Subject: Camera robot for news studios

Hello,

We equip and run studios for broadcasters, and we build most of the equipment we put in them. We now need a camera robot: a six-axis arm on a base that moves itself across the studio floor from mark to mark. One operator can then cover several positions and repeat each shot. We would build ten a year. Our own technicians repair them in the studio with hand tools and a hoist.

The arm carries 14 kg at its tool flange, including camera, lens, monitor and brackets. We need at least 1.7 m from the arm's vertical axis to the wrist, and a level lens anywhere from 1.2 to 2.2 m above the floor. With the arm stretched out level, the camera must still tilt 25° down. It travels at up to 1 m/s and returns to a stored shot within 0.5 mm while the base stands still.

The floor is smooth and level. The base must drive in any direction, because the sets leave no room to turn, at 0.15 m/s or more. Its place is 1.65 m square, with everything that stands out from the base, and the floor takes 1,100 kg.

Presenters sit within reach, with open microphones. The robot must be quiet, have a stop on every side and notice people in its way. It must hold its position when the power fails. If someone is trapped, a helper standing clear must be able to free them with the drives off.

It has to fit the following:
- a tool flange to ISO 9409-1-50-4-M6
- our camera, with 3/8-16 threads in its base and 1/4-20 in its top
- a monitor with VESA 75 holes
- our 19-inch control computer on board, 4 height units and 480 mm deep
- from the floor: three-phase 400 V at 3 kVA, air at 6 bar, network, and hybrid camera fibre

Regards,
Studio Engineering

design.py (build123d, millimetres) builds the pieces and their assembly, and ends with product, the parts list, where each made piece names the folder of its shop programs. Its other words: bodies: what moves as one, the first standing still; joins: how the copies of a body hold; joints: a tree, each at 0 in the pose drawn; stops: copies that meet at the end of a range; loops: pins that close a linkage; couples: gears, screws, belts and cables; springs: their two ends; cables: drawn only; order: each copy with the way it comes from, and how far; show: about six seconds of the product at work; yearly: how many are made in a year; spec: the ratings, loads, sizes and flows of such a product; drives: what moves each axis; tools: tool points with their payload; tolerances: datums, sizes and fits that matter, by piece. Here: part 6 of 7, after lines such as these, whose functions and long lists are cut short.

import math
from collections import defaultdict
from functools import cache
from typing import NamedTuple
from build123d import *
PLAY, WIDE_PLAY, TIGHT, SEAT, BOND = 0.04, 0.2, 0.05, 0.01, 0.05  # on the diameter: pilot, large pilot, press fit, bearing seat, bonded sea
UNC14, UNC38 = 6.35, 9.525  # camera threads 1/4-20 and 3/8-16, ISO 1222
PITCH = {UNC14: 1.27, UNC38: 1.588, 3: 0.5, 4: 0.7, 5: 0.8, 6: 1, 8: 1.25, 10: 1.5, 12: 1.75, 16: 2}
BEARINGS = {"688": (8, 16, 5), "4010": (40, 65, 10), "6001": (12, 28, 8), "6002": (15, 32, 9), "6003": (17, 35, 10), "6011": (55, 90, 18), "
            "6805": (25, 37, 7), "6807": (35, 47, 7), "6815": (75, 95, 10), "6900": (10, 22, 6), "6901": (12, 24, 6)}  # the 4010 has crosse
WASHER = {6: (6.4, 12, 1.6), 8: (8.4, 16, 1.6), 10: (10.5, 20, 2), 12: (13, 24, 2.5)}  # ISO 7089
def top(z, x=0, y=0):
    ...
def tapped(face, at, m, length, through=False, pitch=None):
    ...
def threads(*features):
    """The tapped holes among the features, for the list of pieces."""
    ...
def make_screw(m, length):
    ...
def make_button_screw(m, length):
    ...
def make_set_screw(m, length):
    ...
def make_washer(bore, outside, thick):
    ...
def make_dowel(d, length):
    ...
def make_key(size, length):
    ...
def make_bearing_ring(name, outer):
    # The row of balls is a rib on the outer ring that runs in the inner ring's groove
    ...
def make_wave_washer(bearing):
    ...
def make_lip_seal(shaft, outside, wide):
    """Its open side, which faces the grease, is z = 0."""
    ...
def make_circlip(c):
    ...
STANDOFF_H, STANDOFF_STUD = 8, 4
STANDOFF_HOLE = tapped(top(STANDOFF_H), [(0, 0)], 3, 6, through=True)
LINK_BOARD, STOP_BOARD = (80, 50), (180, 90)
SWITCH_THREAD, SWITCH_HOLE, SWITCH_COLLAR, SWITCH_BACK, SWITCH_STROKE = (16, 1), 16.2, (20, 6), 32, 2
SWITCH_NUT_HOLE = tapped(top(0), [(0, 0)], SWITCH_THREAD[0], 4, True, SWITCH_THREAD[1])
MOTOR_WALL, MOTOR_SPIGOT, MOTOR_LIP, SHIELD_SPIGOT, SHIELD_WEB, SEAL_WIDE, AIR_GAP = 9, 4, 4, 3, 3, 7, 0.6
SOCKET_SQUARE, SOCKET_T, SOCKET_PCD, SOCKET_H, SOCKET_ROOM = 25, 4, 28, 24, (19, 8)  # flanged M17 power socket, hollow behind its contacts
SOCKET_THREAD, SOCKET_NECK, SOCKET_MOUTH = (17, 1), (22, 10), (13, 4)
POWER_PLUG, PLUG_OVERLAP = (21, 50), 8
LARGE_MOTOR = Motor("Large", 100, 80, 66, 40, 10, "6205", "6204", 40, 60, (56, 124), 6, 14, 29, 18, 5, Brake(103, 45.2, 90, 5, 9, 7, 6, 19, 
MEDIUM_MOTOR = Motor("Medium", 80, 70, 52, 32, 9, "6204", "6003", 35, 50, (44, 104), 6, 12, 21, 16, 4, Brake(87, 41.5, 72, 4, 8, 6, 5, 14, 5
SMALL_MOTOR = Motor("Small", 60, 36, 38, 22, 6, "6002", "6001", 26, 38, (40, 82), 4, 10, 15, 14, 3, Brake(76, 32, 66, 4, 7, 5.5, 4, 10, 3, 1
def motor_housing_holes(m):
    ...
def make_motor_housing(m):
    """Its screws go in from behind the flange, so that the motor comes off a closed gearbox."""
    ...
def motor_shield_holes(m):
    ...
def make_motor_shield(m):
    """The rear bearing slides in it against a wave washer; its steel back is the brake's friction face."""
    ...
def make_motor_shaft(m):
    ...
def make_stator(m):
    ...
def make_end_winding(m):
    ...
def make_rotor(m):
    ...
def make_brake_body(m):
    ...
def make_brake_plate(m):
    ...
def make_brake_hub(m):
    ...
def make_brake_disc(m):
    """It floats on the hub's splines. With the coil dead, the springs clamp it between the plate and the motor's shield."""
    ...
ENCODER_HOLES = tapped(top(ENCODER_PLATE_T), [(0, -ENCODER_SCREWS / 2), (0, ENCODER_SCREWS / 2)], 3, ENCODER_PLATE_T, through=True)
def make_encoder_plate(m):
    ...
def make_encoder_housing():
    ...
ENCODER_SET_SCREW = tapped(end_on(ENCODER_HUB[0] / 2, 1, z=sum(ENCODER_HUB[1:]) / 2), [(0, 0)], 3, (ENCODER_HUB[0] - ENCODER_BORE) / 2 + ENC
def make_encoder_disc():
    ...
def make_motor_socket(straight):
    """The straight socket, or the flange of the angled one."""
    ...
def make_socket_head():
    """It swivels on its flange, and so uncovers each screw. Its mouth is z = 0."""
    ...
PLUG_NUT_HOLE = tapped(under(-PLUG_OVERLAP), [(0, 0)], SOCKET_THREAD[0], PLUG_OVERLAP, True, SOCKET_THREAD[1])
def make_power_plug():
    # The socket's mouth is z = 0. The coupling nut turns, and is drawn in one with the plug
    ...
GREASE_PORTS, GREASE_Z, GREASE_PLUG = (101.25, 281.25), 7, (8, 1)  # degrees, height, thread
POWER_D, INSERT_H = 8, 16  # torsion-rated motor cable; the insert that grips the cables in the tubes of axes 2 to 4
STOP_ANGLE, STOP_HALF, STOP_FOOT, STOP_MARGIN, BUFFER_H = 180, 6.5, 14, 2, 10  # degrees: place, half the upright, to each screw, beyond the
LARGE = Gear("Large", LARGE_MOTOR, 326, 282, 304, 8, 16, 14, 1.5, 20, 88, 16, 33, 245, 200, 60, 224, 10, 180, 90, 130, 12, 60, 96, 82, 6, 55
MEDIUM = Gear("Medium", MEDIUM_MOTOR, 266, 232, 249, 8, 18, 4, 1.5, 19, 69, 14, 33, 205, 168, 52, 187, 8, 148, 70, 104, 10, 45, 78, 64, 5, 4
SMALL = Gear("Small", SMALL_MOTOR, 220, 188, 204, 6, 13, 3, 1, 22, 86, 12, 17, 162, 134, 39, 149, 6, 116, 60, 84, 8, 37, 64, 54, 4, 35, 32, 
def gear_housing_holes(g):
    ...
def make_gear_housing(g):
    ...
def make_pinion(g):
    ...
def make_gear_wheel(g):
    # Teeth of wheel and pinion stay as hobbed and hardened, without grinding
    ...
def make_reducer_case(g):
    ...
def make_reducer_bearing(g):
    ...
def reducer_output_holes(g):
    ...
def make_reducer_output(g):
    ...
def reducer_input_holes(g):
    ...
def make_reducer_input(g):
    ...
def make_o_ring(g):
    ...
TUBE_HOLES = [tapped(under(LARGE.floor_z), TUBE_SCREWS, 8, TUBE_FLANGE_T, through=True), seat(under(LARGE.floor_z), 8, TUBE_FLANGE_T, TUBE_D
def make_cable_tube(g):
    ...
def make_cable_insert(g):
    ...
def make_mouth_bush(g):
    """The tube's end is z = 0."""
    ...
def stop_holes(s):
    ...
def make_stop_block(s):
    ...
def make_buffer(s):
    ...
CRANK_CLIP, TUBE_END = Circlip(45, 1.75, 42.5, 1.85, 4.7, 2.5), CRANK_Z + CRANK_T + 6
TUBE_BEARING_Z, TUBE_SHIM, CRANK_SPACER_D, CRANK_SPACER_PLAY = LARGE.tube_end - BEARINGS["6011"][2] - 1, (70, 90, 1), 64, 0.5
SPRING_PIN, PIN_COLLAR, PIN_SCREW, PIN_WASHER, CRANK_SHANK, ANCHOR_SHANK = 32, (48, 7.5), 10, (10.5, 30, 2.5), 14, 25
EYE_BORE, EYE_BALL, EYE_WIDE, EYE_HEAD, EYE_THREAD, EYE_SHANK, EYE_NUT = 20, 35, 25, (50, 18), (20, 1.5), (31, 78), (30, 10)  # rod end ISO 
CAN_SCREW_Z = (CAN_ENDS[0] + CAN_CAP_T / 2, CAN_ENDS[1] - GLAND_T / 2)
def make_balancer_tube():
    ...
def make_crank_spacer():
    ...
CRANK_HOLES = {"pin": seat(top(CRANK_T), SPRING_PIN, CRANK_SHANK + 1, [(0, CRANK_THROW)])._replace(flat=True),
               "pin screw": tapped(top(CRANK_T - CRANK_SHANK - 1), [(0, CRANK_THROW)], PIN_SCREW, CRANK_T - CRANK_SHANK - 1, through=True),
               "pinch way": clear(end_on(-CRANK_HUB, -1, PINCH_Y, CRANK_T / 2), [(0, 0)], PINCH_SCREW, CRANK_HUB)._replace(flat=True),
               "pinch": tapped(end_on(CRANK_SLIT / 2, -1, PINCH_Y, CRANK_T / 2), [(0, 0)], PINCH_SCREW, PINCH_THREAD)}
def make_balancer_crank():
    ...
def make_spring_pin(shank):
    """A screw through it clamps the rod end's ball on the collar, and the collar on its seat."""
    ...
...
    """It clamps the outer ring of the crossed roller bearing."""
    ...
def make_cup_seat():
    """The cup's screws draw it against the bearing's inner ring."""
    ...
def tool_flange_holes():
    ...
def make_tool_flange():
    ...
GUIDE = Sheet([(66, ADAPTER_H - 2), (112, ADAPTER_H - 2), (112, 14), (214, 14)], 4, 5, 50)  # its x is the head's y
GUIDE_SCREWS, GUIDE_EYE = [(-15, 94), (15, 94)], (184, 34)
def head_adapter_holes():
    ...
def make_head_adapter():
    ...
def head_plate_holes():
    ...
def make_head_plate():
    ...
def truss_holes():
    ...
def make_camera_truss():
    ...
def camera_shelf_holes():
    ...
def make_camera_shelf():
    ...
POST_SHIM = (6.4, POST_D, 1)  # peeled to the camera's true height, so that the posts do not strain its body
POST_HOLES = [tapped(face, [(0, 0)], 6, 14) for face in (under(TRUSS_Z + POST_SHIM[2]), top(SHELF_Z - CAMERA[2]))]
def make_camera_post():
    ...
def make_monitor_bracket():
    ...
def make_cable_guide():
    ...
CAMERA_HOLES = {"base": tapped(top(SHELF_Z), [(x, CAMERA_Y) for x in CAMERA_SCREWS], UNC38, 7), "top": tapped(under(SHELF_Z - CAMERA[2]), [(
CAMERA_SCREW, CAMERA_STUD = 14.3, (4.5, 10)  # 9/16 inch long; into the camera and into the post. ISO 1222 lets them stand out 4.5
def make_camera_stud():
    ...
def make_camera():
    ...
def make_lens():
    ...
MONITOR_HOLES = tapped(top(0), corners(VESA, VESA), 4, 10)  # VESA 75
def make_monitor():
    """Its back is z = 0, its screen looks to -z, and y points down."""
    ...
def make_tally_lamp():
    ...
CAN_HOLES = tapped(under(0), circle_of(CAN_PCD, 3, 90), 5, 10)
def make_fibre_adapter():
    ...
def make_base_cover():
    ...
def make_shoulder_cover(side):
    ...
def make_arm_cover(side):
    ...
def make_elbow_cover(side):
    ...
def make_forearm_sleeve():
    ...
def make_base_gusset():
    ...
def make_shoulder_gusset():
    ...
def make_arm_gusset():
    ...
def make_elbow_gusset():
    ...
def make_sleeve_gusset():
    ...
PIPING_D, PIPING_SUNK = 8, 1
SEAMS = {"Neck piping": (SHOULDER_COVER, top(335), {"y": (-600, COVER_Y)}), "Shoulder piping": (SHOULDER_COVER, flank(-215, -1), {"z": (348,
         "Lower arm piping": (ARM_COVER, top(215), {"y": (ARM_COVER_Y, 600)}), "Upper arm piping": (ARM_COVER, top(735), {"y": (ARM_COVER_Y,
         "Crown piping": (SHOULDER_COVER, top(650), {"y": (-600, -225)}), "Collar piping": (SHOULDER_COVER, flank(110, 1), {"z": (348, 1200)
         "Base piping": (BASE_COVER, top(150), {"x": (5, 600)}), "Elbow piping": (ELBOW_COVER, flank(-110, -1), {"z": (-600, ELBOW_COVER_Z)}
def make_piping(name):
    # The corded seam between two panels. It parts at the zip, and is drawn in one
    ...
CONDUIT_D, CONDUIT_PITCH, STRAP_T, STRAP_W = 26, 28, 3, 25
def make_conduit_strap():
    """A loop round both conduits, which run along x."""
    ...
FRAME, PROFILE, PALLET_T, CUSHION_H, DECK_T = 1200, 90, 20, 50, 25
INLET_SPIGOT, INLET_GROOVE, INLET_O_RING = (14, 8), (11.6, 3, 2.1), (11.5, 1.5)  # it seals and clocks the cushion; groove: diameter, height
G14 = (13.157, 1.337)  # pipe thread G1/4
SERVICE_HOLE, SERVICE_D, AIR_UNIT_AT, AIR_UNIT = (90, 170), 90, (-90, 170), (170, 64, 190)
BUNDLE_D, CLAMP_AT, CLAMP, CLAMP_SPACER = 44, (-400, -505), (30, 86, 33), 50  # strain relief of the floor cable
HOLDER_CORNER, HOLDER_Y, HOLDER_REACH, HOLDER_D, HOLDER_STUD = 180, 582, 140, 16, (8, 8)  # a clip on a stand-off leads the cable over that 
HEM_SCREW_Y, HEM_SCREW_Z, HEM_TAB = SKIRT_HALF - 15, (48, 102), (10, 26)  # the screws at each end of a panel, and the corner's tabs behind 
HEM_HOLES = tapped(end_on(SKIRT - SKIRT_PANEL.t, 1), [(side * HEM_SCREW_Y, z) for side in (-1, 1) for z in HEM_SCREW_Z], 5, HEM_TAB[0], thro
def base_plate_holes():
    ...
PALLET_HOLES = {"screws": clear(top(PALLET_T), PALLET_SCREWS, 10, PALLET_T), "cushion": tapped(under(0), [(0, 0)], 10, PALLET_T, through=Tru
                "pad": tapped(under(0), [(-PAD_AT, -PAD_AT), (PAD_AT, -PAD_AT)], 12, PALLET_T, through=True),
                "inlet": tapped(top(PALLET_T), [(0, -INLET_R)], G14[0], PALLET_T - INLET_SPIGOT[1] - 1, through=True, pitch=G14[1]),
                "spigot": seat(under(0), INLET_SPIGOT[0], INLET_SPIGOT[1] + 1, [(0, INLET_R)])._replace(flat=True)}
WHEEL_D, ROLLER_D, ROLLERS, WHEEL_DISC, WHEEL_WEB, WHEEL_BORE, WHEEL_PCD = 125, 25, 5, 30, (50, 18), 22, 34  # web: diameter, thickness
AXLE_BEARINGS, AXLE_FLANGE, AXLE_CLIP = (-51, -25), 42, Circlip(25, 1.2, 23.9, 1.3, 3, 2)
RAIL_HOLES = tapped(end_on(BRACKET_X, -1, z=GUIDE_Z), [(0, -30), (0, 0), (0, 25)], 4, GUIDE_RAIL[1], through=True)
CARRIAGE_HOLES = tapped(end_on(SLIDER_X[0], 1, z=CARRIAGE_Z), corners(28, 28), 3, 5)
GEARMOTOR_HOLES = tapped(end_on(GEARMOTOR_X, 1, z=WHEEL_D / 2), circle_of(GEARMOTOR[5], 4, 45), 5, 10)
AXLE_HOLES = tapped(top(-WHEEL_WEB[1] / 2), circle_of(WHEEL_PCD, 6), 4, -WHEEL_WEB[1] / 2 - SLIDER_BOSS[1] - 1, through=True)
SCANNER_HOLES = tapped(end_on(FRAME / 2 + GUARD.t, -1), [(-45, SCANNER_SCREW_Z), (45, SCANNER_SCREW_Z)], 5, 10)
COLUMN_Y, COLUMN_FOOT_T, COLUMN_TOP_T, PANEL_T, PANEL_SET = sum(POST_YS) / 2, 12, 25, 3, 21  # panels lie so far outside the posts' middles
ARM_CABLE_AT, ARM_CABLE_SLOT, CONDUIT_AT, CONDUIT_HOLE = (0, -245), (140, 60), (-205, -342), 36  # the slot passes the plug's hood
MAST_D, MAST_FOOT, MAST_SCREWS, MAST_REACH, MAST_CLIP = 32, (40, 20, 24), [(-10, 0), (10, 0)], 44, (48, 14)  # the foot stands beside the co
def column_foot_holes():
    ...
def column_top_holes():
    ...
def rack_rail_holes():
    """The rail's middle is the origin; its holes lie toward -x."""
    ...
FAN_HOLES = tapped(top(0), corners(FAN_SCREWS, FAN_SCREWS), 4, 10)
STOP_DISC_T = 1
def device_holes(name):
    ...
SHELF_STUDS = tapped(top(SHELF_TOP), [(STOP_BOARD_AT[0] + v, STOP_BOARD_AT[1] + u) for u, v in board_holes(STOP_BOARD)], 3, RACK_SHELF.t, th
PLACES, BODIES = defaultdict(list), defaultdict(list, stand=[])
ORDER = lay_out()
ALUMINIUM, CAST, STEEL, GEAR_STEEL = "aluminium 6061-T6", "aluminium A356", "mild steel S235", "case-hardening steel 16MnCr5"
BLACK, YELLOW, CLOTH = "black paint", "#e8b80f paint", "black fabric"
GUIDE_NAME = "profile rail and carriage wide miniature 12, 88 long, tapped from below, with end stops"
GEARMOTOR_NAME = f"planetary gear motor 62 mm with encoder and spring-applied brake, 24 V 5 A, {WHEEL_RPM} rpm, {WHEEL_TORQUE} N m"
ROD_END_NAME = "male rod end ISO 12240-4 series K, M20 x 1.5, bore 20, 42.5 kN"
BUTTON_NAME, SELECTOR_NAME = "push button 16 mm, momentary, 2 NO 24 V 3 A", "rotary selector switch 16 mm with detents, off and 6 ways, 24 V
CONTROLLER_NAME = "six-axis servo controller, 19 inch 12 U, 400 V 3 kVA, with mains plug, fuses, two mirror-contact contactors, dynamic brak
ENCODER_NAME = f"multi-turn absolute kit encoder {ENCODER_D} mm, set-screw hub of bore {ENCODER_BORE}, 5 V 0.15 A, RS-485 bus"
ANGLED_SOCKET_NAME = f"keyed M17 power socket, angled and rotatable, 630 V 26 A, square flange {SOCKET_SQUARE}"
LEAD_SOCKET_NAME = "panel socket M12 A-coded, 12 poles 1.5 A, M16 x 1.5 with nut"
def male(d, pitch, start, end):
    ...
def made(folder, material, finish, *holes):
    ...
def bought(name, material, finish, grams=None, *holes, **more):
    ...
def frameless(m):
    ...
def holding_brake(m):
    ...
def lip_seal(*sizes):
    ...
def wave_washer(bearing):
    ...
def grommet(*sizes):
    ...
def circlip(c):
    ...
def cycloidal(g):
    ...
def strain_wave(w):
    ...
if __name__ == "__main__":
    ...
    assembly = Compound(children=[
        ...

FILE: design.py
        *[place * make_gear_wheel(MEDIUM) for place in PLACES["Medium gear wheel"]],  # Medium gear wheel
        *[place * make_reducer_case(MEDIUM) for place in PLACES["Medium reducer case"]],  # Medium reducer case
        *[place * make_reducer_output(MEDIUM) for place in PLACES["Medium reducer output"]],  # Medium reducer output
        *[place * make_reducer_input(MEDIUM) for place in PLACES["Medium reducer input"]],  # Medium reducer input
        *[place * make_reducer_bearing(MEDIUM) for place in PLACES["Medium reducer bearing"]],  # Medium reducer bearing
        *[place * make_o_ring(MEDIUM) for place in PLACES["Medium O-ring"]],  # Medium O-ring
        *[place * make_stop_block(MEDIUM.stop) for place in PLACES["Medium stop block"]],  # Medium stop block
        *[place * make_buffer(MEDIUM.stop) for place in PLACES["Medium buffer"]],  # Medium buffer
        *[place * make_motor_housing(SMALL_MOTOR) for place in PLACES["Small motor housing"]],  # Small motor housing
        *[place * make_motor_shield(SMALL_MOTOR) for place in PLACES["Small motor shield"]],  # Small motor shield
        *[place * make_motor_shaft(SMALL_MOTOR) for place in PLACES["Small motor shaft"]],  # Small motor shaft
        *[place * make_stator(SMALL_MOTOR) for place in PLACES["Small stator"]],  # Small stator
        *[place * make_end_winding(SMALL_MOTOR) for place in PLACES["Small end winding"]],  # Small end winding
        *[place * make_rotor(SMALL_MOTOR) for place in PLACES["Small rotor"]],  # Small rotor
        *[place * make_lip_seal(BEARINGS[SMALL_MOTOR.front][0], SMALL_MOTOR.seal, SEAL_WIDE) for place in PLACES["Small shaft seal"]],  # Small shaft seal
        *[place * make_lip_seal(SMALL.tube, SMALL.wheel_bore, SMALL.seal) for place in PLACES["Small tube seal"]],  # Small tube seal
        *[place * make_wave_washer(SMALL_MOTOR.rear) for place in PLACES["Small wave washer"]],  # Small wave washer
        *[place * make_cable_insert(SMALL) for place in PLACES["Small cable insert"]],  # Small cable insert
        *[place * make_mouth_bush(SMALL) for place in PLACES["Small mouth bush"]],  # Small mouth bush
        *[place * make_brake_body(SMALL_MOTOR) for place in PLACES["Small brake body"]],  # Small brake body
        *[place * make_brake_plate(SMALL_MOTOR) for place in PLACES["Small brake plate"]],  # Small brake plate
        *[place * make_brake_disc(SMALL_MOTOR) for place in PLACES["Small brake disc"]],  # Small brake disc
        *[place * make_brake_hub(SMALL_MOTOR) for place in PLACES["Small brake hub"]],  # Small brake hub
        *[place * make_encoder_plate(SMALL_MOTOR) for place in PLACES["Small encoder plate"]],  # Small encoder plate
        *[place * make_gear_housing(SMALL) for place in PLACES["Small gear housing"]],  # Small gear housing
        *[place * make_cable_tube(SMALL) for place in PLACES["Small cable tube"]],  # Small cable tube
        *[place * make_pinion(SMALL) for place in PLACES["Small pinion"]],  # Small pinion
        *[place * make_gear_wheel(SMALL) for place in PLACES["Small gear wheel"]],  # Small gear wheel
        *[place * make_reducer_case(SMALL) for place in PLACES["Small reducer case"]],  # Small reducer case
        *[place * make_reducer_output(SMALL) for place in PLACES["Small reducer output"]],  # Small reducer output
        *[place * make_reducer_input(SMALL) for place in PLACES["Small reducer input"]],  # Small reducer input
        *[place * make_reducer_bearing(SMALL) for place in PLACES["Small reducer bearing"]],  # Small reducer bearing
        *[place * make_o_ring(SMALL) for place in PLACES["Small O-ring"]],  # Small O-ring
        *[place * make_encoder_housing() for place in PLACES["Encoder housing"]],  # Encoder housing
        *[place * make_encoder_disc() for place in PLACES["Encoder disc"]],  # Encoder disc
        *[place * make_motor_socket(True) for place in PLACES["Motor socket"]],  # Motor socket
        *[place * make_motor_socket(False) for place in PLACES["Angled socket flange"]],  # Angled socket flange
        *[place * make_socket_head() for place in PLACES["Angled socket head"]],  # Angled socket head
        *[place * make_power_plug() for place in PLACES["Power plug"]],  # Power plug
        *[place * make_set_screw(GREASE_PLUG[0], 8) for place in PLACES["Grease plug"]],  # Grease plug
        *[place * make_set_screw(GREASE_PLUG[0], 8) for place in PLACES["Relief plug"]],  # Relief plug
        *[place * make_balancer_tube() for place in PLACES["Balancer tube"]],  # Balancer tube
        *[place * make_washer(TUBE_SHIM[0], TUBE_SHIM[1] - WIDE_PLAY, TUBE_SHIM[2]) for place in PLACES["Tube shim"]],  # Tube shim
        *[place * make_crank_spacer() for place in PLACES["Crank spacer"]],  # Crank spacer
        *[place * make_balancer_crank() for place in PLACES["Balancer crank"]],  # Balancer crank
        *[place * make_spring_pin(CRANK_SHANK) for place in PLACES["Spring pin"]],  # Spring pin
        *[place * make_spring_pin(ANCHOR_SHANK) for place in PLACES["Anchor pin"]],  # Anchor pin
        *[place * make_balancer_spring() for place in PLACES["Balancer spring"]],  # Balancer spring
        *[place * make_circlip(CRANK_CLIP) for place in PLACES["Circlip"]],  # Circlip
        *[place * make_spring_can() for place in PLACES["Spring can"]],  # Spring can
        *[place * make_can_cap() for place in PLACES["Can cap"]],  # Can cap
        *[place * make_can_gland() for place in PLACES["Can gland"]],  # Can gland
        *[place * make_gland_bush() for place in PLACES["Gland bush"]],  # Gland bush
        *[place * make_spring_piston() for place in PLACES["Spring piston"]],  # Spring piston
        *[place * make_pull_rod() for place in PLACES["Pull rod"]],  # Pull rod
        *[place * make_rod_end() for place in PLACES["Rod end"]],  # Rod end
        *[place * make_rod_end_ball() for place in PLACES["Rod end ball"]],  # Rod end ball
        *[place * make_lock_nut() for place in PLACES["Lock nut"]],  # Lock nut
        *[place * make_washer(*PIN_WASHER) for place in PLACES["Pin washer"]],  # Pin washer
        *[place * make_motor_plate() for place in PLACES["Motor plate"]],  # Motor plate
        *[place * make_pulley(PULLEY_RIM) for place in PLACES["Motor pulley"]],  # Motor pulley
        *[place * make_pulley(0) for place in PLACES["Plain pulley"]],  # Plain pulley
        *[place * make_belt(5) for place in PLACES["Bend belt"]],  # Bend belt
        *[place * make_circular_spline(BEND_WAVE) for place in PLACES["Bend circular spline"]],  # Bend circular spline
        *[place * make_flexspline(BEND_WAVE) for place in PLACES["Bend flexspline"]],  # Bend flexspline
        *[place * make_wave_generator(BEND_WAVE) for place in PLACES["Bend wave generator"]],  # Bend wave generator
        *[place * make_belt(6) for place in PLACES["Roll belt"]],  # Roll belt
        *[place * make_circular_spline(ROLL_WAVE) for place in PLACES["Roll circular spline"]],  # Roll circular spline
        *[place * make_flexspline(ROLL_WAVE) for place in PLACES["Roll flexspline"]],  # Roll flexspline
        *[place * make_wave_generator(ROLL_WAVE) for place in PLACES["Roll wave generator"]],  # Roll wave generator
        *[place * make_wrist_body() for place in PLACES["Wrist body"]],  # Wrist body
        *[place * make_trunnion() for place in PLACES["Trunnion"]],  # Trunnion
        *[place * make_cup_clamp() for place in PLACES["Cup clamp"]],  # Cup clamp
        *[place * make_washer(*PILOT_SHIM) for place in PLACES["Pilot shim"]],  # Pilot shim
        *[place * make_bend_cover() for place in PLACES["Bend cover"]],  # Bend cover
        *[place * make_bend_shaft() for place in PLACES["Bend shaft"]],  # Bend shaft
        *[place * make_gear_sleeve("idler") for place in PLACES["Idler sleeve"]],  # Idler sleeve
        *[place * make_gear_sleeve("roll shaft") for place in PLACES["Roll sleeve"]],  # Roll sleeve
        *[place * make_sleeve_shim() for place in PLACES["Sleeve shim"]],  # Sleeve shim
        *[place * make_gear_shaft("idler") for place in PLACES["Idler shaft"]],  # Idler shaft
        *[place * make_gear_shaft("roll shaft") for place in PLACES["Roll shaft"]],  # Roll shaft
        *[place * make_mitre_gear() for place in PLACES["Mitre gear"]],  # Mitre gear
        *[place * make_bearing_carrier() for place in PLACES["Bearing carrier"]],  # Bearing carrier
        *[place * make_washer(*PRELOAD_SHIM) for place in PLACES["Preload shim"]],  # Preload shim
        *[place * make_roll_housing() for place in PLACES["Roll housing"]],  # Roll housing
        *[place * make_roll_cap() for place in PLACES["Roll cap"]],  # Roll cap
        *[place * make_washer(*INNER_SHIM) for place in PLACES["Inner ring shim"]],  # Inner ring shim
        *[place * make_washer(*OUTER_SHIM) for place in PLACES["Outer ring shim"]],  # Outer ring shim
        *[place * make_cup_seat() for place in PLACES["Cup seat"]],  # Cup seat
        *[place * make_tool_flange() for place in PLACES["Tool flange"]],  # Tool flange
        *[place * make_head_adapter() for place in PLACES["Head adapter"]],  # Head adapter
        *[place * make_head_plate() for place in PLACES["Head plate"]],  # Head plate
        *[place * make_camera_truss() for place in PLACES["Camera truss"]],  # Camera truss
        *[place * make_camera_shelf() for place in PLACES["Camera shelf"]],  # Camera shelf
        *[place * make_camera_post() for place in PLACES["Camera post"]],  # Camera post
        *[place * make_washer(*POST_SHIM) for place in PLACES["Post shim"]],  # Post shim
        *[place * make_camera_stud() for place in PLACES["Camera stud"]],  # Camera stud
        *[place * make_screw(UNC38, CAMERA_SCREW) for place in PLACES["Camera screw"]],  # Camera screw
        *[place * make_monitor_bracket() for place in PLACES["Monitor bracket"]],  # Monitor bracket
        *[place * make_cable_guide() for place in PLACES["Cable guide"]],  # Cable guide
        *[place * make_camera() for place in PLACES["Camera"]],  # Camera
        *[place * make_lens() for place in PLACES["Lens"]],  # Lens
        *[place * make_monitor() for place in PLACES["Monitor"]],  # Monitor
        *[place * make_tally_lamp() for place in PLACES["Tally lamp"]],  # Tally lamp
        *[place * make_fibre_adapter() for place in PLACES["Fibre adapter"]],  # Fibre adapter
        *[place * make_base_cover() for place in PLACES["Base cover"]],  # Base cover
        *[place * make_shoulder_cover(-1) for place in PLACES["Right shoulder cover"]],  # Right shoulder cover
        *[place * make_shoulder_cover(1) for place in PLACES["Left shoulder cover"]],  # Left shoulder cover
        *[place * make_arm_cover(1) for place in PLACES["Front arm cover"]],  # Front arm cover
        *[place * make_arm_cover(-1) for place in PLACES["Rear arm cover"]],  # Rear arm cover
        *[place * make_elbow_cover(1) for place in PLACES["Lower elbow cover"]],  # Lower elbow cover
        *[place * make_elbow_cover(-1) for place in PLACES["Upper elbow cover"]],  # Upper elbow cover
        *[place * make_forearm_sleeve() for place in PLACES["Forearm sleeve"]],  # Forearm sleeve
        *[place * make_base_gusset() for place in PLACES["Base gusset"]],  # Base gusset
        *[place * make_shoulder_gusset() for place in PLACES["Shoulder gusset"]],  # Shoulder gusset

        *[place * make_arm_gusset() for place in PLACES["Arm gusset"]],  # Arm gusset
        *[place * make_elbow_gusset() for place in PLACES["Elbow gusset"]],  # Elbow gusset
        *[place * make_sleeve_gusset() for place in PLACES["Sleeve gusset"]],  # Sleeve gusset
        *[place * make_piping("Neck piping") for place in PLACES["Neck piping"]],  # Neck piping
        *[place * make_piping("Shoulder piping") for place in PLACES["Shoulder piping"]],  # Shoulder piping
        *[place * make_piping("Crown piping") for place in PLACES["Crown piping"]],  # Crown piping
        *[place * make_piping("Collar piping") for place in PLACES["Collar piping"]],  # Collar piping
        *[place * make_piping("Base piping") for place in PLACES["Base piping"]],  # Base piping
        *[place * make_piping("Lower arm piping") for place in PLACES["Lower arm piping"]],  # Lower arm piping
        *[place * make_piping("Upper arm piping") for place in PLACES["Upper arm piping"]],  # Upper arm piping
        *[place * make_piping("Elbow piping") for place in PLACES["Elbow piping"]],  # Elbow piping
        *[place * make_conduit_strap() for place in PLACES["Conduit strap"]],  # Conduit strap
        *[place * make_bearing_ring("688", False) for place in PLACES["Bearing 688 inner"]],  # Bearing 688 inner
        *[place * make_bearing_ring("688", True) for place in PLACES["Bearing 688 outer"]],  # Bearing 688 outer
        *[place * make_bearing_ring("4010", False) for place in PLACES["Bearing 4010 inner"]],  # Bearing 4010 inner
        *[place * make_bearing_ring("4010", True) for place in PLACES["Bearing 4010 outer"]],  # Bearing 4010 outer
        *[place * make_bearing_ring("6001", False) for place in PLACES["Bearing 6001 inner"]],  # Bearing 6001 inner
        *[place * make_bearing_ring("6001", True) for place in PLACES["Bearing 6001 outer"]],  # Bearing 6001 outer
        *[place * make_bearing_ring("6002", False) for place in PLACES["Bearing 6002 inner"]],  # Bearing 6002 inner
        *[place * make_bearing_ring("6002", True) for place in PLACES["Bearing 6002 outer"]],  # Bearing 6002 outer
        *[place * make_bearing_ring("6003", False) for place in PLACES["Bearing 6003 inner"]],  # Bearing 6003 inner
        *[place * make_bearing_ring("6003", True) for place in PLACES["Bearing 6003 outer"]],  # Bearing 6003 outer
        *[place * make_bearing_ring("6011", False) for place in PLACES["Bearing 6011 inner"]],  # Bearing 6011 inner
        *[place * make_bearing_ring("6011", True) for place in PLACES["Bearing 6011 outer"]],  # Bearing 6011 outer
        *[place * make_bearing_ring("6204", False) for place in PLACES["Bearing 6204 inner"]],  # Bearing 6204 inner
        *[place * make_bearing_ring("6204", True) for place in PLACES["Bearing 6204 outer"]],  # Bearing 6204 outer
        *[place * make_bearing_ring("6205", False) for place in PLACES["Bearing 6205 inner"]],  # Bearing 6205 inner
        *[place * make_bearing_ring("6205", True) for place in PLACES["Bearing 6205 outer"]],  # Bearing 6205 outer
        *[place * make_bearing_ring("6805", False) for place in PLACES["Bearing 6805 inner"]],  # Bearing 6805 inner
        *[place * make_bearing_ring("6805", True) for place in PLACES["Bearing 6805 outer"]],  # Bearing 6805 outer
        *[place * make_bearing_ring("6807", False) for place in PLACES["Bearing 6807 inner"]],  # Bearing 6807 inner
        *[place * make_bearing_ring("6807", True) for place in PLACES["Bearing 6807 outer"]],  # Bearing 6807 outer
        *[place * make_bearing_ring("6815", False) for place in PLACES["Bearing 6815 inner"]],  # Bearing 6815 inner
        *[place * make_bearing_ring("6815", True) for place in PLACES["Bearing 6815 outer"]],  # Bearing 6815 outer
        *[place * make_bearing_ring("6900", False) for place in PLACES["Bearing 6900 inner"]],  # Bearing 6900 inner
        *[place * make_bearing_ring("6900", True) for place in PLACES["Bearing 6900 outer"]],  # Bearing 6900 outer
        *[place * make_bearing_ring("6901", False) for place in PLACES["Bearing 6901 inner"]],  # Bearing 6901 inner
        *[place * make_bearing_ring("6901", True) for place in PLACES["Bearing 6901 outer"]],  # Bearing 6901 outer
        *[place * make_button_screw(4, 8) for place in PLACES["Button screw M4x8"]],  # Button screw M4x8
        *[place * make_button_screw(4, 10) for place in PLACES["Button screw M4x10"]],  # Button screw M4x10
        *[place * make_button_screw(4, 12) for place in PLACES["Button screw M4x12"]],  # Button screw M4x12
        *[place * make_button_screw(5, 10) for place in PLACES["Button screw M5x10"]],  # Button screw M5x10
        *[place * make_button_screw(5, 12) for place in PLACES["Button screw M5x12"]],  # Button screw M5x12
        *[place * make_button_screw(5, 16) for place in PLACES["Button screw M5x16"]],  # Button screw M5x16
        *[place * make_button_screw(6, 10) for place in PLACES["Button screw M6x10"]],  # Button screw M6x10
        *[place * make_button_screw(6, 12) for place in PLACES["Button screw M6x12"]],  # Button screw M6x12
        *[place * make_button_screw(6, 16) for place in PLACES["Button screw M6x16"]],  # Button screw M6x16
        *[place * make_dowel(6, 16) for place in PLACES["Dowel 6x16"]],  # Dowel 6x16
        *[place * make_dowel(8, 24) for place in PLACES["Dowel 8x24"]],  # Dowel 8x24
        *[place * make_dowel(10, 32) for place in PLACES["Dowel 10x32"]],  # Dowel 10x32
        *[place * make_dowel(12, 28) for place in PLACES["Dowel 12x28"]],  # Dowel 12x28
        *[place * make_dowel(12, 30) for place in PLACES["Dowel 12x30"]],  # Dowel 12x30
        *[place * make_key(3, 10) for place in PLACES["Key 3x10"]],  # Key 3x10
        *[place * make_key(4, 12) for place in PLACES["Key 4x12"]],  # Key 4x12
        *[place * make_key(5, 14) for place in PLACES["Key 5x14"]],  # Key 5x14
        *[place * make_key(5, 20) for place in PLACES["Key 5x20"]],  # Key 5x20
        *[place * make_key(6, 16) for place in PLACES["Key 6x16"]],  # Key 6x16
        *[place * make_screw(3, 6) for place in PLACES["Screw M3x6"]],  # Screw M3x6
        *[place * make_screw(3, 10) for place in PLACES["Screw M3x10"]],  # Screw M3x10
        *[place * make_screw(3, 16) for place in PLACES["Screw M3x16"]],  # Screw M3x16
        *[place * make_screw(3, 30) for place in PLACES["Screw M3x30"]],  # Screw M3x30
        *[place * make_screw(4, 8) for place in PLACES["Screw M4x8"]],  # Screw M4x8
        *[place * make_screw(4, 10) for place in PLACES["Screw M4x10"]],  # Screw M4x10
        *[place * make_screw(4, 12) for place in PLACES["Screw M4x12"]],  # Screw M4x12
        *[place * make_screw(4, 16) for place in PLACES["Screw M4x16"]],  # Screw M4x16
        *[place * make_screw(4, 20) for place in PLACES["Screw M4x20"]],  # Screw M4x20
        *[place * make_screw(4, 25) for place in PLACES["Screw M4x25"]],  # Screw M4x25
        *[place * make_screw(4, 40) for place in PLACES["Screw M4x40"]],  # Screw M4x40
        *[place * make_screw(4, 45) for place in PLACES["Screw M4x45"]],  # Screw M4x45
        *[place * make_screw(4, 55) for place in PLACES["Screw M4x55"]],  # Screw M4x55
        *[place * make_screw(5, 10) for place in PLACES["Screw M5x10"]],  # Screw M5x10
        *[place * make_screw(5, 12) for place in PLACES["Screw M5x12"]],  # Screw M5x12
        *[place * make_screw(5, 16) for place in PLACES["Screw M5x16"]],  # Screw M5x16
        *[place * make_screw(5, 20) for place in PLACES["Screw M5x20"]],  # Screw M5x20
        *[place * make_screw(5, 40) for place in PLACES["Screw M5x40"]],  # Screw M5x40
        *[place * make_screw(5, 60) for place in PLACES["Screw M5x60"]],  # Screw M5x60
        *[place * make_screw(6, 12) for place in PLACES["Screw M6x12"]],  # Screw M6x12
        *[place * make_screw(6, 16) for place in PLACES["Screw M6x16"]],  # Screw M6x16
        *[place * make_screw(6, 20) for place in PLACES["Screw M6x20"]],  # Screw M6x20
        *[place * make_screw(6, 30) for place in PLACES["Screw M6x30"]],  # Screw M6x30
        *[place * make_screw(6, 45) for place in PLACES["Screw M6x45"]],  # Screw M6x45
        *[place * make_screw(6, 130) for place in PLACES["Screw M6x130"]],  # Screw M6x130
        *[place * make_screw(8, 16) for place in PLACES["Screw M8x16"]],  # Screw M8x16
        *[place * make_screw(8, 20) for place in PLACES["Screw M8x20"]],  # Screw M8x20
        *[place * make_screw(8, 25) for place in PLACES["Screw M8x25"]],  # Screw M8x25
        *[place * make_screw(8, 30) for place in PLACES["Screw M8x30"]],  # Screw M8x30
        *[place * make_screw(8, 40) for place in PLACES["Screw M8x40"]],  # Screw M8x40
        *[place * make_screw(10, 25) for place in PLACES["Screw M10x25"]],  # Screw M10x25
        *[place * make_screw(10, 30) for place in PLACES["Screw M10x30"]],  # Screw M10x30
        *[place * make_screw(10, 40) for place in PLACES["Screw M10x40"]],  # Screw M10x40
        *[place * make_screw(10, 45) for place in PLACES["Screw M10x45"]],  # Screw M10x45
        *[place * make_screw(10, 60) for place in PLACES["Screw M10x60"]],  # Screw M10x60
        *[place * make_screw(10, 80) for place in PLACES["Screw M10x80"]],  # Screw M10x80
        *[place * make_screw(10, 130) for place in PLACES["Screw M10x130"]],  # Screw M10x130
        *[place * make_screw(12, 35) for place in PLACES["Screw M12x35"]],  # Screw M12x35
        *[place * make_screw(12, 40) for place in PLACES["Screw M12x40"]],  # Screw M12x40
        *[place * make_screw(12, 45) for place in PLACES["Screw M12x45"]],  # Screw M12x45
        *[place * make_screw(12, 65) for place in PLACES["Screw M12x65"]],  # Screw M12x65
        *[place * make_screw(16, 55) for place in PLACES["Screw M16x55"]],  # Screw M16x55
        *[place * make_set_screw(3, 4) for place in PLACES["Set screw M3x4"]],  # Set screw M3x4
        *[place * make_washer(*WASHER[6]) for place in PLACES["Washer M6"]],  # Washer M6
        *[place * make_washer(*WASHER[8]) for place in PLACES["Washer M8"]],  # Washer M8
        *[place * make_washer(*WASHER[10]) for place in PLACES["Washer M10"]],  # Washer M10
        *[place * make_washer(*WASHER[12]) for place in PLACES["Washer M12"]],  # Washer M12
    ])

product = {
    "name": "RoboKam studio camera robot",
    "yearly": 10,
    "pieces": {
        "Base plate": made("base_plate", STEEL, BLACK, *base_plate_holes().values()),
        "Side rail": made("side_rail", "aluminium 6063-T6", "aluminium"),
        "Cross rail": made("cross_rail", "aluminium 6063-T6", "aluminium"),
        "Cushion pallet": made("cushion_pallet", ALUMINIUM, "aluminium", *PALLET_HOLES.values()),
        "Air cushion": bought("air cushion 290 mm on a metal back with inlet spigot, 2 bar, 900 kg, lift 12 mm", "polyurethane rubber", "red rubber", 1100),
        "Standing pad": made("standing_pad", ALUMINIUM, "aluminium"),
        "Pad sole": made("pad_sole", "rubber NBR", "black rubber"),
        "Inlet O-ring": {"bought": "ORING {}x{}".format(*INLET_O_RING)},
        "Flow valve": bought("flow control valve G1/4, 8 mm push-in", "brass", "nickel", 45, threads=[male(*G14, 0, -9)]),
        "Air fitting": bought("straight hose fitting G1/4", "brass", "nickel", 30, threads=[male(*G14, 0, -9)]),
        "Earth lug": bought("earth ring terminal M6 with toothed lock washer", "copper", "tin", 5),
        "Clamp spacer": made("clamp_spacer", ALUMINIUM, BLACK),
        "Clamp half": bought("clamp half DIN3015 size 6 for 44 mm", "PP", "black plastic", 30),
        "Deck grommet": bought(grommet(SERVICE_D, SERVICE_D, DECK_T), "rubber", "black rubber"),
        "Arm cable grommet": bought(grommet(*ARM_CABLE_SLOT, COLUMN_TOP_T), "rubber", "black rubber"),
        "Conduit grommet": bought(grommet(CONDUIT_HOLE, CONDUIT_HOLE, COLUMN_TOP_T), "rubber", "black rubber"),
        "Guide grommet": bought(grommet(GUIDE_EYE[1], GUIDE_EYE[1], GUIDE.t), "rubber", "black rubber"),
        "Floor reader": bought("floor position reader 24 V 5 W, CAN", "ABS", "grey plastic", 1300),
        "Air unit": bought("air service unit G1/4, 10 bar, with 24 V 2 W venting valve and two normally closed pressure switches", "aluminium", "grey paint", 1500),
        "Drive bracket": made("drive_bracket", STEEL, "zinc steel"),
        "Guide rail": bought(GUIDE_NAME, "bearing steel", "ground steel", 130, RAIL_HOLES),
        "Guide carriage": bought(GUIDE_NAME, "bearing steel", "ground steel", 103, CARRIAGE_HOLES),
        "Wheel slider": made("wheel_slider", ALUMINIUM, "aluminium"),
        "Wheel axle": made("wheel_axle", "steel C45", "steel", AXLE_HOLES),
        "Axle circlip": circlip(AXLE_CLIP),
        "Wheel spring": made("wheel_spring", "spring steel", "steel"),
        "Gear motor": bought(GEARMOTOR_NAME, "steel", "black paint", 2600, GEARMOTOR_HOLES),
        "Gear motor shaft": bought(GEARMOTOR_NAME, "steel", "steel", 60),
        "Omni wheel": bought(f"double omni wheel {WHEEL_D} mm, 100 kg, polyurethane rollers, bore {WHEEL_BORE}, six holes on a circle of {WHEEL_PCD}", "aluminium", "grey plastic", 700),
        "Right skirt panel": made("right_skirt_panel", "steel DC01", BLACK),
        "Left skirt panel": made("left_skirt_panel", "steel DC01", BLACK),
        "Skirt corner": made("skirt_corner", "PA12", "black plastic"),
        "Holder corner": made("holder_corner", "PA12", "black plastic"),
        "Bundle holder": bought(f"rubber-lined pipe clip {BUNDLE_D} mm on a stand-off with stud M{HOLDER_STUD[0]}", "steel", "zinc steel", threads=[male(HOLDER_STUD[0], PITCH[HOLDER_STUD[0]], 0, -HOLDER_STUD[1])]),
        "Corner insert": {"bought": f"INSERT M{HEM_HOLES.d}x{HEM_TAB[0]}"},
        "Bumper": bought("foam corner guard, round 44 mm, self-adhesive, cut to 1130", "foam", "black rubber", 330),
        "Scanner guard": made("scanner_guard", STEEL, YELLOW),
        "Scanner body": bought("safety laser scanner 24 V 8 W, 190 degrees, two safety outputs", "aluminium", YELLOW, 900, SCANNER_HOLES),
        "Scanner hood": bought("safety laser scanner 24 V 8 W, 190 degrees, two safety outputs", "PC", "black plastic", 300),
        "Column foot": made("column_foot", STEEL, BLACK, *column_foot_holes().values()),
        "Column post": made("column_post", STEEL, BLACK),
        "Rack rail": made("rack_rail", STEEL, BLACK, rack_rail_holes()),
        "Slide angle": made("slide_angle", STEEL, BLACK),
        "Column top": made("column_top", STEEL, BLACK, *column_top_holes().values()),
        "Post cap": made("post_cap", ALUMINIUM, BLACK),
        "Mast foot": made("mast_foot", ALUMINIUM, "aluminium"),
        "Mast clip": bought(f"conduit holder {MAST_D} mm with ball swivel", "PA6", "black plastic"),
        "Side panel": made("side_panel", STEEL, BLACK),
        "Front panel": made("front_panel", STEEL, BLACK),
        "Header panel": made("header_panel", STEEL, BLACK),
        "Fan": bought("axial fan 120 x 120 x 25, 24 V 2 W, with M4 inserts", "PBT", "black plastic", 160, FAN_HOLES),
        "Stop disc": bought("emergency stop backing disc 76 mm", "PVC", "yellow plastic", 6),
        "Stop button body": bought("mushroom emergency stop switch, latching, 22.3 hole, panels to 5 mm, 2 NC 24 V 3 A", "PA6", "black plastic", 14, threads=[male(22, 1.5, -0.5, -13)]),
        "Stop button head": bought("mushroom emergency stop switch, latching, 22.3 hole, panels to 5 mm, 2 NC 24 V 3 A", "PA6", "red plastic", 14),
        "Stop button nut": bought("mushroom emergency stop switch, latching, 22.3 hole, panels to 5 mm, 2 NC 24 V 3 A", "PA6", "grey plastic", 4, tapped(top(-PANEL_T - STOP_DISC_T), [(0, 0)], 22, 6, True, 1.5)),
        "Stop button contacts": bought("mushroom emergency stop switch, latching, 22.3 hole, panels to 5 mm, 2 NC 24 V 3 A", "PA6", "grey plastic", 28),
        "Push button body": bought(BUTTON_NAME, "PA6", "black plastic", 10, threads=[male(*SWITCH_THREAD, -0.5, -14)]),
        "Push button head": bought(BUTTON_NAME, "PA6", "black plastic", 2),
        "Push button nut": bought(BUTTON_NAME, "PA6", "grey plastic", 1, SWITCH_NUT_HOLE),
        "Selector body": bought(SELECTOR_NAME, "PA6", "black plastic", 10, threads=[male(*SWITCH_THREAD, -0.5, -14)]),
        "Selector head": bought(SELECTOR_NAME, "PA6", "black plastic", 2),
        "Selector nut": bought(SELECTOR_NAME, "PA6", "grey plastic", 1, SWITCH_NUT_HOLE),
        "Arm controller": bought(CONTROLLER_NAME, "steel", "#c9cbc6 paint", 56000),
        "Controller cooler": bought(CONTROLLER_NAME, "aluminium", BLACK, 4000),
        "Mains plug": bought(CONTROLLER_NAME, "PA6", "#5a5fa8 plastic", 70),
        "Patch panel": bought("patch panel 19 inch 1 U, 15 network ports and one hybrid fibre feed-through SMPTE 304M", "steel", BLACK, 900),
        "Computer": bought("industrial computer 19 inch 4 U, 230 V 300 W", "steel", BLACK, 16000),
        "Computer handle": bought("industrial computer 19 inch 4 U, 230 V 300 W", "aluminium", "#dcdcd8 paint", 120),
        "Rack shelf": made("rack_shelf", "steel DC01", BLACK, SHELF_STUDS),
        "Power supply": bought("enclosed power supply 230 V to 24 V 20 A, fused, with covered terminals", "aluminium", "dark grey paint", 1500, device_holes("supply")),
        "Wheel controller": bought("three-axis DC servo controller 24 V, 10 A an axis, CAN, one relay output", "ABS", "#5a6fa8 plastic", 600, device_holes("wheels")),
        "Safety controller": bought("safety controller 24 V 6 W, 20 inputs, 2 test pulses, 8 safe outputs", "PC", "yellow plastic", 450, device_holes("safety")),
        "Cable duct": bought("slotted wiring duct 56 x 42 with cover, self-adhesive", "PVC", "grey plastic", 280),
        "Stop board": made("stop_board", "FR4", "green"),
        "Link board": made("link_board", "FR4", "green"),
        "Standoff": bought("male-female hexagon standoff M3 x 8 + 4", "brass", "brass", threads=[male(3, 0.5, 0, -STANDOFF_STUD), *threads(STANDOFF_HOLE)]),
        "Base": made("base", CAST, BLACK, *base_cuts().values()),
        "Shoulder": made("shoulder", CAST, BLACK, *shoulder_cuts().values()),
        "Upper arm": made("upper_arm", CAST, BLACK, *upper_arm_cuts().values()),
        "Elbow": made("elbow", CAST, BLACK, *elbow_cuts().values()),
        "Forearm tube": made("forearm_tube", CAST, BLACK, *forearm_tube_cuts().values()),
        "Wrist fork": made("wrist_fork", CAST, BLACK, *wrist_fork_cuts().values()),
        "Connector plate": made("connector_plate", "aluminium 5052-H32", BLACK, CONNECTOR_HOLES, board_studs(LINK_BOARD, *BASE_BOARD_AT)),
        "Arm connector": bought("keyed multi-pole connector, 24 power poles 25 A and 12 signal poles 5 A, with hood", "aluminium", "grey paint", 650),
        "Release socket": bought(LEAD_SOCKET_NAME, "brass", "nickel", threads=[male(*LEAD_SOCKET_THREAD, -0.5, LEAD_SOCKET[0]), *threads(LEAD_SOCKET_HOLE)]),
        "Release socket nut": bought(LEAD_SOCKET_NAME, "brass", "nickel", None, SWITCH_NUT_HOLE._replace(pitch=LEAD_SOCKET_THREAD[1])),
        "Release plug": bought("cable plug M12 A-coded, 12 poles 1.5 A", "PA6", "black plastic", 25, threads=[male(*LEAD_PLUG_THREAD, 0, 2 - LEAD_SOCKET_HOLE.depth)]),
        "Release box": bought("die-cast box {} x {} x {} with cable gland".format(*RELEASE_BOX), "aluminium", "dark grey paint", None, RELEASE_SCREWS),
        "Release lid": made("release_lid", "aluminium 5052-H32", BLACK),
        "Shoulder lid": made("shoulder_lid", "aluminium 5052-H32", BLACK, board_studs(LINK_BOARD, *SHOULDER_BOARD_AT)),
        "Upper arm lid": made("upper_arm_lid", "aluminium 5052-H32", BLACK),
        "Elbow lid": made("elbow_lid", "aluminium 5052-H32", BLACK, board_studs(LINK_BOARD)),
        "Belt lid": made("belt_lid", "aluminium 5052-H32", BLACK),
        "Connector gasket": made("connector_gasket", "rubber NBR", "black rubber"),
        "Shoulder gasket": made("shoulder_gasket", "rubber NBR", "black rubber"),
        "Upper arm gasket": made("upper_arm_gasket", "rubber NBR", "black rubber"),
        "Elbow gasket": made("elbow_gasket", "rubber NBR", "black rubber"),
        "Belt gasket": made("belt_gasket", "rubber NBR", "black rubber"),
        "Cable saddle": bought("hinged bundle clip 28 mm, for bonding", "PA6", "black plastic"),
        "Access plug": bought(f"ribbed rubber plug for a {ACCESS_D} hole, {ACCESS_PLUG_H} long, with a head of {ACCESS_HEAD[0]}", "rubber", "black rubber"),
        "Hole plug": bought("rubber blanking plug for a 6.6 hole", "rubber", "black rubber"),
        "Large motor housing": made("large_motor_housing", ALUMINIUM, "aluminium", *motor_housing_holes(LARGE_MOTOR).values()),
        "Large motor shield": made("large_motor_shield", "steel C45", "steel", *motor_shield_holes(LARGE_MOTOR).values()),
        "Large motor shaft": made("large_motor_shaft", "steel C45", "steel"),
        "Large stator": bought(frameless(LARGE_MOTOR), "electrical steel", "dark grey steel"),
        "Large end winding": bought(frameless(LARGE_MOTOR), "copper", "copper"),
        "Large rotor": bought(frameless(LARGE_MOTOR), "steel", "nickel"),
        "Large shaft seal": bought(lip_seal(BEARINGS[LARGE_MOTOR.front][0], LARGE_MOTOR.seal, SEAL_WIDE), "rubber NBR", "black rubber"),
        "Large tube seal": bought(lip_seal(LARGE.tube, LARGE.wheel_bore, LARGE.seal), "rubber NBR", "black rubber"),
        "Large wave washer": bought(wave_washer(LARGE_MOTOR.rear), "spring steel", "steel", flexible=True),
        "Large cable insert": bought(f"slit rubber insert {LARGE.tube_bore} x {INSERT_H} for {LARGE.cables[1]} cables of {POWER_D}", "rubber", "black rubber"),
        "Large mouth bush": bought(f"bell-mouth cable bush for a bore of {LARGE.tube_bore}", "PA6", "white plastic"),
        "Large brake body": bought(holding_brake(LARGE_MOTOR), "steel", "zinc steel"),
        "Large brake plate": bought(holding_brake(LARGE_MOTOR), "steel", "dark grey steel"),
        "Large brake disc": bought(holding_brake(LARGE_MOTOR), "steel", "blackened steel"),
        "Large brake hub": bought(holding_brake(LARGE_MOTOR), "steel", "steel"),
        "Large encoder plate": made("large_encoder_plate", "aluminium 5052-H32", "aluminium", ENCODER_HOLES),
        "Large gear housing": made("large_gear_housing", ALUMINIUM, BLACK, *gear_housing_holes(LARGE).values()),
        "Large cable tube": made("large_cable_tube", "steel C45", "steel", *TUBE_HOLES),
        "Large pinion": made("large_pinion", GEAR_STEEL, "steel"),
        "Large gear wheel": made("large_gear_wheel", GEAR_STEEL, "steel"),
        "Large reducer case": bought(cycloidal(LARGE), "steel", "blackened steel", 400 * LARGE.kg),
        "Large reducer output": bought(cycloidal(LARGE), "steel", "steel", 450 * LARGE.kg, reducer_output_holes(LARGE)),
        "Large reducer input": bought(cycloidal(LARGE), "steel", "steel", 100 * LARGE.kg, reducer_input_holes(LARGE)),
        "Large reducer bearing": bought(cycloidal(LARGE), "steel", "steel", 25 * LARGE.kg),
        "Large O-ring": bought(f"O-ring {LARGE.pilot - 3.2:g} x 2", "rubber NBR", "black rubber"),
        "Large stop block": made("large_stop_block", "steel C45", "blackened steel", *stop_holes(LARGE.stop)),
        "Large buffer": bought(f"stop buffer {LARGE.stop.buffer} x {BUFFER_H}, 90 Shore A, stud M{LARGE.stop.stud}", "polyurethane rubber", "black rubber", threads=[male(LARGE.stop.stud, PITCH[LARGE.stop.stud], 0, -LARGE.stop.stud - 2)]),
        "Medium motor housing": made("medium_motor_housing", ALUMINIUM, "aluminium", *motor_housing_holes(MEDIUM_MOTOR).values()),
        "Medium motor shield": made("medium_motor_shield", "steel C45", "steel", *motor_shield_holes(MEDIUM_MOTOR).values()),
        "Medium motor shaft": made("medium_motor_shaft", "steel C45", "steel"),
        "Medium stator": bought(frameless(MEDIUM_MOTOR), "electrical steel", "dark grey steel"),
        "Medium end winding": bought(frameless(MEDIUM_MOTOR), "copper", "copper"),
        "Medium rotor": bought(frameless(MEDIUM_MOTOR), "steel", "nickel"),
        "Medium shaft seal": bought(lip_seal(BEARINGS[MEDIUM_MOTOR.front][0], MEDIUM_MOTOR.seal, SEAL_WIDE), "rubber NBR", "black rubber"),
        "Medium tube seal": bought(lip_seal(MEDIUM.tube, MEDIUM.wheel_bore, MEDIUM.seal), "rubber NBR", "black rubber"),
        "Medium wave washer": bought(wave_washer(MEDIUM_MOTOR.rear), "spring steel", "steel", flexible=True),
        "Medium cable insert": bought(f"slit rubber insert {MEDIUM.tube_bore} x {INSERT_H} for {MEDIUM.cables[1]} cables of {POWER_D}", "rubber", "black rubber"),
        "Medium mouth bush": bought(f"bell-mouth cable bush for a bore of {MEDIUM.tube_bore}", "PA6", "white plastic"),
        "Medium brake body": bought(holding_brake(MEDIUM_MOTOR), "steel", "zinc steel"),
        "Medium brake plate": bought(holding_brake(MEDIUM_MOTOR), "steel", "dark grey steel"),
        "Medium brake disc": bought(holding_brake(MEDIUM_MOTOR), "steel", "blackened steel"),
        "Medium brake hub": bought(holding_brake(MEDIUM_MOTOR), "steel", "steel"),
        "Medium encoder plate": made("medium_encoder_plate", "aluminium 5052-H32", "aluminium", ENCODER_HOLES),
        "Medium gear housing": made("medium_gear_housing", ALUMINIUM, BLACK, *gear_housing_holes(MEDIUM).values()),
        "Medium cable tube": made("medium_cable_tube", "steel C45", "steel"),
        "Medium pinion": made("medium_pinion", GEAR_STEEL, "steel"),
        "Medium gear wheel": made("medium_gear_wheel", GEAR_STEEL, "steel"),
        "Medium reducer case": bought(cycloidal(MEDIUM), "steel", "blackened steel", 400 * MEDIUM.kg),
        "Medium reducer output": bought(cycloidal(MEDIUM), "steel", "steel", 450 * MEDIUM.kg, reducer_output_holes(MEDIUM)),
        "Medium reducer input": bought(cycloidal(MEDIUM), "steel", "steel", 100 * MEDIUM.kg, reducer_input_holes(MEDIUM)),
        "Medium reducer bearing": bought(cycloidal(MEDIUM), "steel", "steel", 25 * MEDIUM.kg),
        "Medium O-ring": bought(f"O-ring {MEDIUM.pilot - 3.2:g} x 2", "rubber NBR", "black rubber"),
        "Medium stop block": made("medium_stop_block", "steel C45", "blackened steel", *stop_holes(MEDIUM.stop)),
        "Medium buffer": bought(f"stop buffer {MEDIUM.stop.buffer} x {BUFFER_H}, 90 Shore A, stud M{MEDIUM.stop.stud}", "polyurethane rubber", "black rubber", threads=[male(MEDIUM.stop.stud, PITCH[MEDIUM.stop.stud], 0, -MEDIUM.stop.stud - 2)]),
        "Small motor housing": made("small_motor_housing", ALUMINIUM, "aluminium", *motor_housing_holes(SMALL_MOTOR).values()),
        "Small motor shield": made("small_motor_shield", "steel C45", "steel", *motor_shield_holes(SMALL_MOTOR).values()),
        "Small motor shaft": made("small_motor_shaft", "steel C45", "steel"),
        "Small stator": bought(frameless(SMALL_MOTOR), "electrical steel", "dark grey steel"),
        "Small end winding": bought(frameless(SMALL_MOTOR), "copper", "copper"),
        "Small rotor": bought(frameless(SMALL_MOTOR), "steel", "nickel"),
        "Small shaft seal": bought(lip_seal(BEARINGS[SMALL_MOTOR.front][0], SMALL_MOTOR.seal, SEAL_WIDE), "rubber NBR", "black rubber"),
        "Small tube seal": bought(lip_seal(SMALL.tube, SMALL.wheel_bore, SMALL.seal), "rubber NBR", "black rubber"),
        "Small wave washer": bought(wave_washer(SMALL_MOTOR.rear), "spring steel", "steel", flexible=True),
        "Small cable insert": bought(f"slit rubber insert {SMALL.tube_bore} x {INSERT_H} for {SMALL.cables[1]} cables of {POWER_D}", "rubber", "black rubber"),
        "Small mouth bush": bought(f"bell-mouth cable bush for a bore of {SMALL.tube_bore}", "PA6", "white plastic"),
        "Small brake body": bought(holding_brake(SMALL_MOTOR), "steel", "zinc steel"),
        "Small brake plate": bought(holding_brake(SMALL_MOTOR), "steel", "dark grey steel"),
        "Small brake disc": bought(holding_brake(SMALL_MOTOR), "steel", "blackened steel"),
        "Small brake hub": bought(holding_brake(SMALL_MOTOR), "steel", "steel"),
        "Small encoder plate": made("small_encoder_plate", "aluminium 5052-H32", "aluminium", ENCODER_HOLES),
        "Small gear housing": made("small_gear_housing", ALUMINIUM, BLACK, *gear_housing_holes(SMALL).values()),
        "Small cable tube": made("small_cable_tube", "steel C45", "steel"),
        "Small pinion": made("small_pinion", GEAR_STEEL, "steel"),
        "Small gear wheel": made("small_gear_wheel", GEAR_STEEL, "steel"),
        "Small reducer case": bought(cycloidal(SMALL), "steel", "blackened steel", 400 * SMALL.kg),
        "Small reducer output": bought(cycloidal(SMALL), "steel", "steel", 450 * SMALL.kg, reducer_output_holes(SMALL)),
        "Small reducer input": bought(cycloidal(SMALL), "steel", "steel", 100 * SMALL.kg, reducer_input_holes(SMALL)),
        "Small reducer bearing": bought(cycloidal(SMALL), "steel", "steel", 25 * SMALL.kg),
        "Small O-ring": bought(f"O-ring {SMALL.pilot - 3.2:g} x 2", "rubber NBR", "black rubber"),
        "Encoder housing": bought(ENCODER_NAME, "PC", "black plastic", 25),
        "Encoder disc": bought(ENCODER_NAME, "aluminium", "aluminium", 8, ENCODER_SET_SCREW),
        "Motor socket": bought(f"keyed M17 power socket, straight, 630 V 26 A, square flange {SOCKET_SQUARE}", "brass", "nickel", 35, threads=[male(*SOCKET_THREAD, SOCKET_H, SOCKET_H - PLUG_OVERLAP - 2)]),
        "Angled socket flange": bought(ANGLED_SOCKET_NAME, "zinc", "nickel", 15),
        "Angled socket head": bought(ANGLED_SOCKET_NAME, "zinc", "nickel", 45, threads=[male(*SOCKET_THREAD, 0, -PLUG_OVERLAP - 2)]),
        "Power plug": bought("keyed M17 power plug {} x {}, 630 V 26 A".format(*POWER_PLUG), "zinc", "nickel", 50, PLUG_NUT_HOLE),
        "Grease plug": bought("taper screw plug DIN906 M8x1, steel, hexagon socket 4", "steel", "zinc steel", threads=[male(*GREASE_PLUG, 0, -8)]),
        "Relief plug": bought("flush relief plug M8x1, taper thread DIN158, opens at 0.1 bar, hexagon socket 4", "brass", "brass", threads=[male(*GREASE_PLUG, 0, -8)]),
        "Balancer tube": made("balancer_tube", "alloy steel 42CrMo4", "steel", *TUBE_HOLES),
        "Tube shim": bought("shim ring DIN988 {} x {} x {}".format(*TUBE_SHIM), "steel", "steel"),
        "Crank spacer": made("crank_spacer", "steel C45", "steel"),
        "Balancer crank": made("balancer_crank", "alloy steel 42CrMo4", "steel", *CRANK_HOLES.values()),
        "Spring pin": made("spring_pin", "alloy steel 42CrMo4", "steel"),
        "Anchor pin": made("anchor_pin", "alloy steel 42CrMo4", "steel"),
        "Balancer spring": made("balancer_spring", "spring steel", "steel"),
        "Circlip": circlip(CRANK_CLIP),
        "Spring can": made("spring_can", STEEL, "zinc steel"),
        "Can cap": made("can_cap", ALUMINIUM, "aluminium", *CAN_CAP_HOLES),
        "Can gland": made("can_gland", ALUMINIUM, "aluminium", *can_screws(CAN_SCREW_Z[1])),

        "Gland bush": bought("PTFE-lined plain bush ISO 3547, 30 x 34 x 20", "steel", "bronze"),
        "Spring piston": made("spring_piston", "cast iron", "dark grey steel"),
        "Pull rod": made("pull_rod", "steel C45", "steel", *PULL_ROD_HOLES),
        "Rod end": bought(ROD_END_NAME, "steel", "zinc steel", 246, threads=[male(*EYE_THREAD, *EYE_SHANK)]),
        "Rod end ball": bought(ROD_END_NAME, "bearing steel", "steel", 94),
        "Lock nut": bought("thin hexagon nut ISO4035 M20x1.5", "steel", "zinc steel", None, EYE_NUT_HOLE),
        "Pin washer": bought("large or penny washer ISO7093 M10, 30 x 2.5, zinc steel", "steel", "zinc steel"),
        "Motor plate": made("motor_plate", "aluminium 5052-H32", "aluminium", MOTOR_PLATE_HOLES),
        "Motor pulley": bought(f"timing pulley HTD 5M, {PULLEY_TEETH} teeth, 9 mm belt, flanged, bore 10 with keyway", "aluminium", "aluminium"),
        "Plain pulley": bought(f"timing pulley HTD 5M, {PULLEY_TEETH} teeth, 9 mm belt, no flanges, bore 10 with keyway", "aluminium", "aluminium"),
        "Bend belt": bought(f"timing belt HTD 5M, 9 wide, endless, {BELT_LENGTH[5]} long", "rubber", "black rubber"),
        "Bend circular spline": bought(strain_wave(BEND_WAVE), "steel", "blackened steel", 450 * BEND_WAVE.kg),
        "Bend flexspline": bought(strain_wave(BEND_WAVE), "steel", "steel", 150 * BEND_WAVE.kg),
        "Bend wave generator": bought(strain_wave(BEND_WAVE), "steel", "steel", 400 * BEND_WAVE.kg),
        "Roll belt": bought(f"timing belt HTD 5M, 9 wide, endless, {BELT_LENGTH[6]} long", "rubber", "black rubber"),
        "Roll circular spline": bought(strain_wave(ROLL_WAVE), "steel", "blackened steel", 450 * ROLL_WAVE.kg),
        "Roll flexspline": bought(strain_wave(ROLL_WAVE), "steel", "steel", 150 * ROLL_WAVE.kg),
        "Roll wave generator": bought(strain_wave(ROLL_WAVE), "steel", "steel", 400 * ROLL_WAVE.kg),
        "Wrist body": made("wrist_body", ALUMINIUM, BLACK, *wrist_body_holes().values()),
        "Trunnion": made("trunnion", "steel C45", "steel"),
        "Cup clamp": made("cup_clamp", "steel C45", "steel"),
        "Pilot shim": bought("shim ring {} x {} x {}".format(*PILOT_SHIM), "spring steel", "steel"),
        "Bend cover": made("bend_cover", ALUMINIUM, "aluminium", *bend_cover_holes().values()),
        "Bend shaft": made("bend_shaft", "steel C45", "steel"),
        "Idler sleeve": made("idler_sleeve", "steel C45", "steel"),
        "Roll sleeve": made("roll_sleeve", "steel C45", "steel"),
        "Sleeve shim": made("sleeve_shim", "steel DC01", "steel"),
        "Idler shaft": made("idler_shaft", "steel C45", "steel"),
        "Roll shaft": made("roll_shaft", "steel C45", "steel"),
        "Mitre gear": bought("mitre gear, module 1.5, 20 teeth, hardened, bore 10 with keyway", "steel", "blackened steel"),
        "Bearing carrier": made("bearing_carrier", ALUMINIUM, "aluminium"),
        "Preload shim": bought("shim ring {} x {} x {}".format(*PRELOAD_SHIM), "spring steel", "steel"),
        "Roll housing": made("roll_housing", ALUMINIUM, BLACK, *roll_housing_holes().values()),
        "Roll cap": made("roll_cap", STEEL, "blackened steel"),
        "Inner ring shim": bought("shim ring {} x {} x {}".format(*INNER_SHIM), "spring steel", "steel"),
        "Outer ring shim": bought("shim ring {} x {} x {}".format(*OUTER_SHIM), "spring steel", "steel"),
        "Cup seat": made("cup_seat", "steel C45", "steel"),
        "Tool flange": made("tool_flange", "stainless steel 303", "stainless steel", *tool_flange_holes().values()),
        "Head adapter": made("head_adapter", ALUMINIUM, BLACK, *head_adapter_holes().values()),
        "Head plate": made("head_plate", ALUMINIUM, BLACK, *head_plate_holes().values()),
        "Camera truss": made("camera_truss", ALUMINIUM, BLACK, *truss_holes().values()),
        "Camera shelf": made("camera_shelf", ALUMINIUM, BLACK, *camera_shelf_holes().values()),
        "Camera post": made("camera_post", ALUMINIUM, BLACK, *POST_HOLES),
        "Post shim": bought("laminated peel shim {} x {} x {}".format(*POST_SHIM), "brass", "brass"),
        "Camera stud": bought("adapter stud 1/4-20 to M6", "steel", "steel", threads=[male(UNC14, PITCH[UNC14], 0, -CAMERA_STUD[0]), male(6, 1, 0, CAMERA_STUD[1])]),
        "Camera screw": bought("socket cap screw 3/8-16 UNC x 9/16", "steel", "blackened steel", threads=[male(UNC38, PITCH[UNC38], 0, -CAMERA_SCREW)]),
        "Monitor bracket": made("monitor_bracket", "aluminium 5052-H32", BLACK),
        "Cable guide": made("cable_guide", "aluminium 5052-H32", BLACK),
        "Camera": bought("HD box camera with servo zoom lens on a B4 mount, 12 V 24 W", "aluminium", "#1c1c1e paint", 1700, *CAMERA_HOLES.values()),
        "Lens": bought("HD box camera with servo zoom lens on a B4 mount, 12 V 24 W", "aluminium", BLACK, 1900),
        "Monitor": bought("preview monitor 12 inch, 12 V 18 W, VESA 75, with tally lamp", "ABS", "black plastic", 2100, MONITOR_HOLES),
        "Tally lamp": bought("preview monitor 12 inch, 12 V 18 W, VESA 75, with tally lamp", "PC", "white plastic", 40),
        "Fibre adapter": bought("camera fibre adapter, fed with 48 V over its SMPTE 311M hybrid cable, 12 V 60 W out", "aluminium", "#1c1c1e paint", 900, CAN_HOLES),
        "Base cover": made("base_cover", "fabric", CLOTH),
        "Right shoulder cover": made("right_shoulder_cover", "fabric", CLOTH),
        "Left shoulder cover": made("left_shoulder_cover", "fabric", CLOTH),
        "Front arm cover": made("front_arm_cover", "fabric", CLOTH),
        "Rear arm cover": made("rear_arm_cover", "fabric", CLOTH),
        "Lower elbow cover": made("lower_elbow_cover", "fabric", CLOTH),
        "Upper elbow cover": made("upper_elbow_cover", "fabric", CLOTH),
        "Forearm sleeve": made("forearm_sleeve", "fabric", CLOTH),
        "Base gusset": made("base_gusset", "fabric", CLOTH),
        "Shoulder gusset": made("shoulder_gusset", "fabric", CLOTH),
        "Arm gusset": made("arm_gusset", "fabric", CLOTH),
        "Elbow gusset": made("elbow_gusset", "fabric", CLOTH),
        "Sleeve gusset": made("sleeve_gusset", "fabric", CLOTH),
        **{name: bought(f"cloth-covered piping cord {PIPING_D} mm, cut for the {name.lower().removesuffix(' piping')} seam", "fabric", CLOTH) for name in SEAMS},
        "Conduit strap": bought(f"hook-and-loop webbing strap {STRAP_W} wide", "fabric", CLOTH),
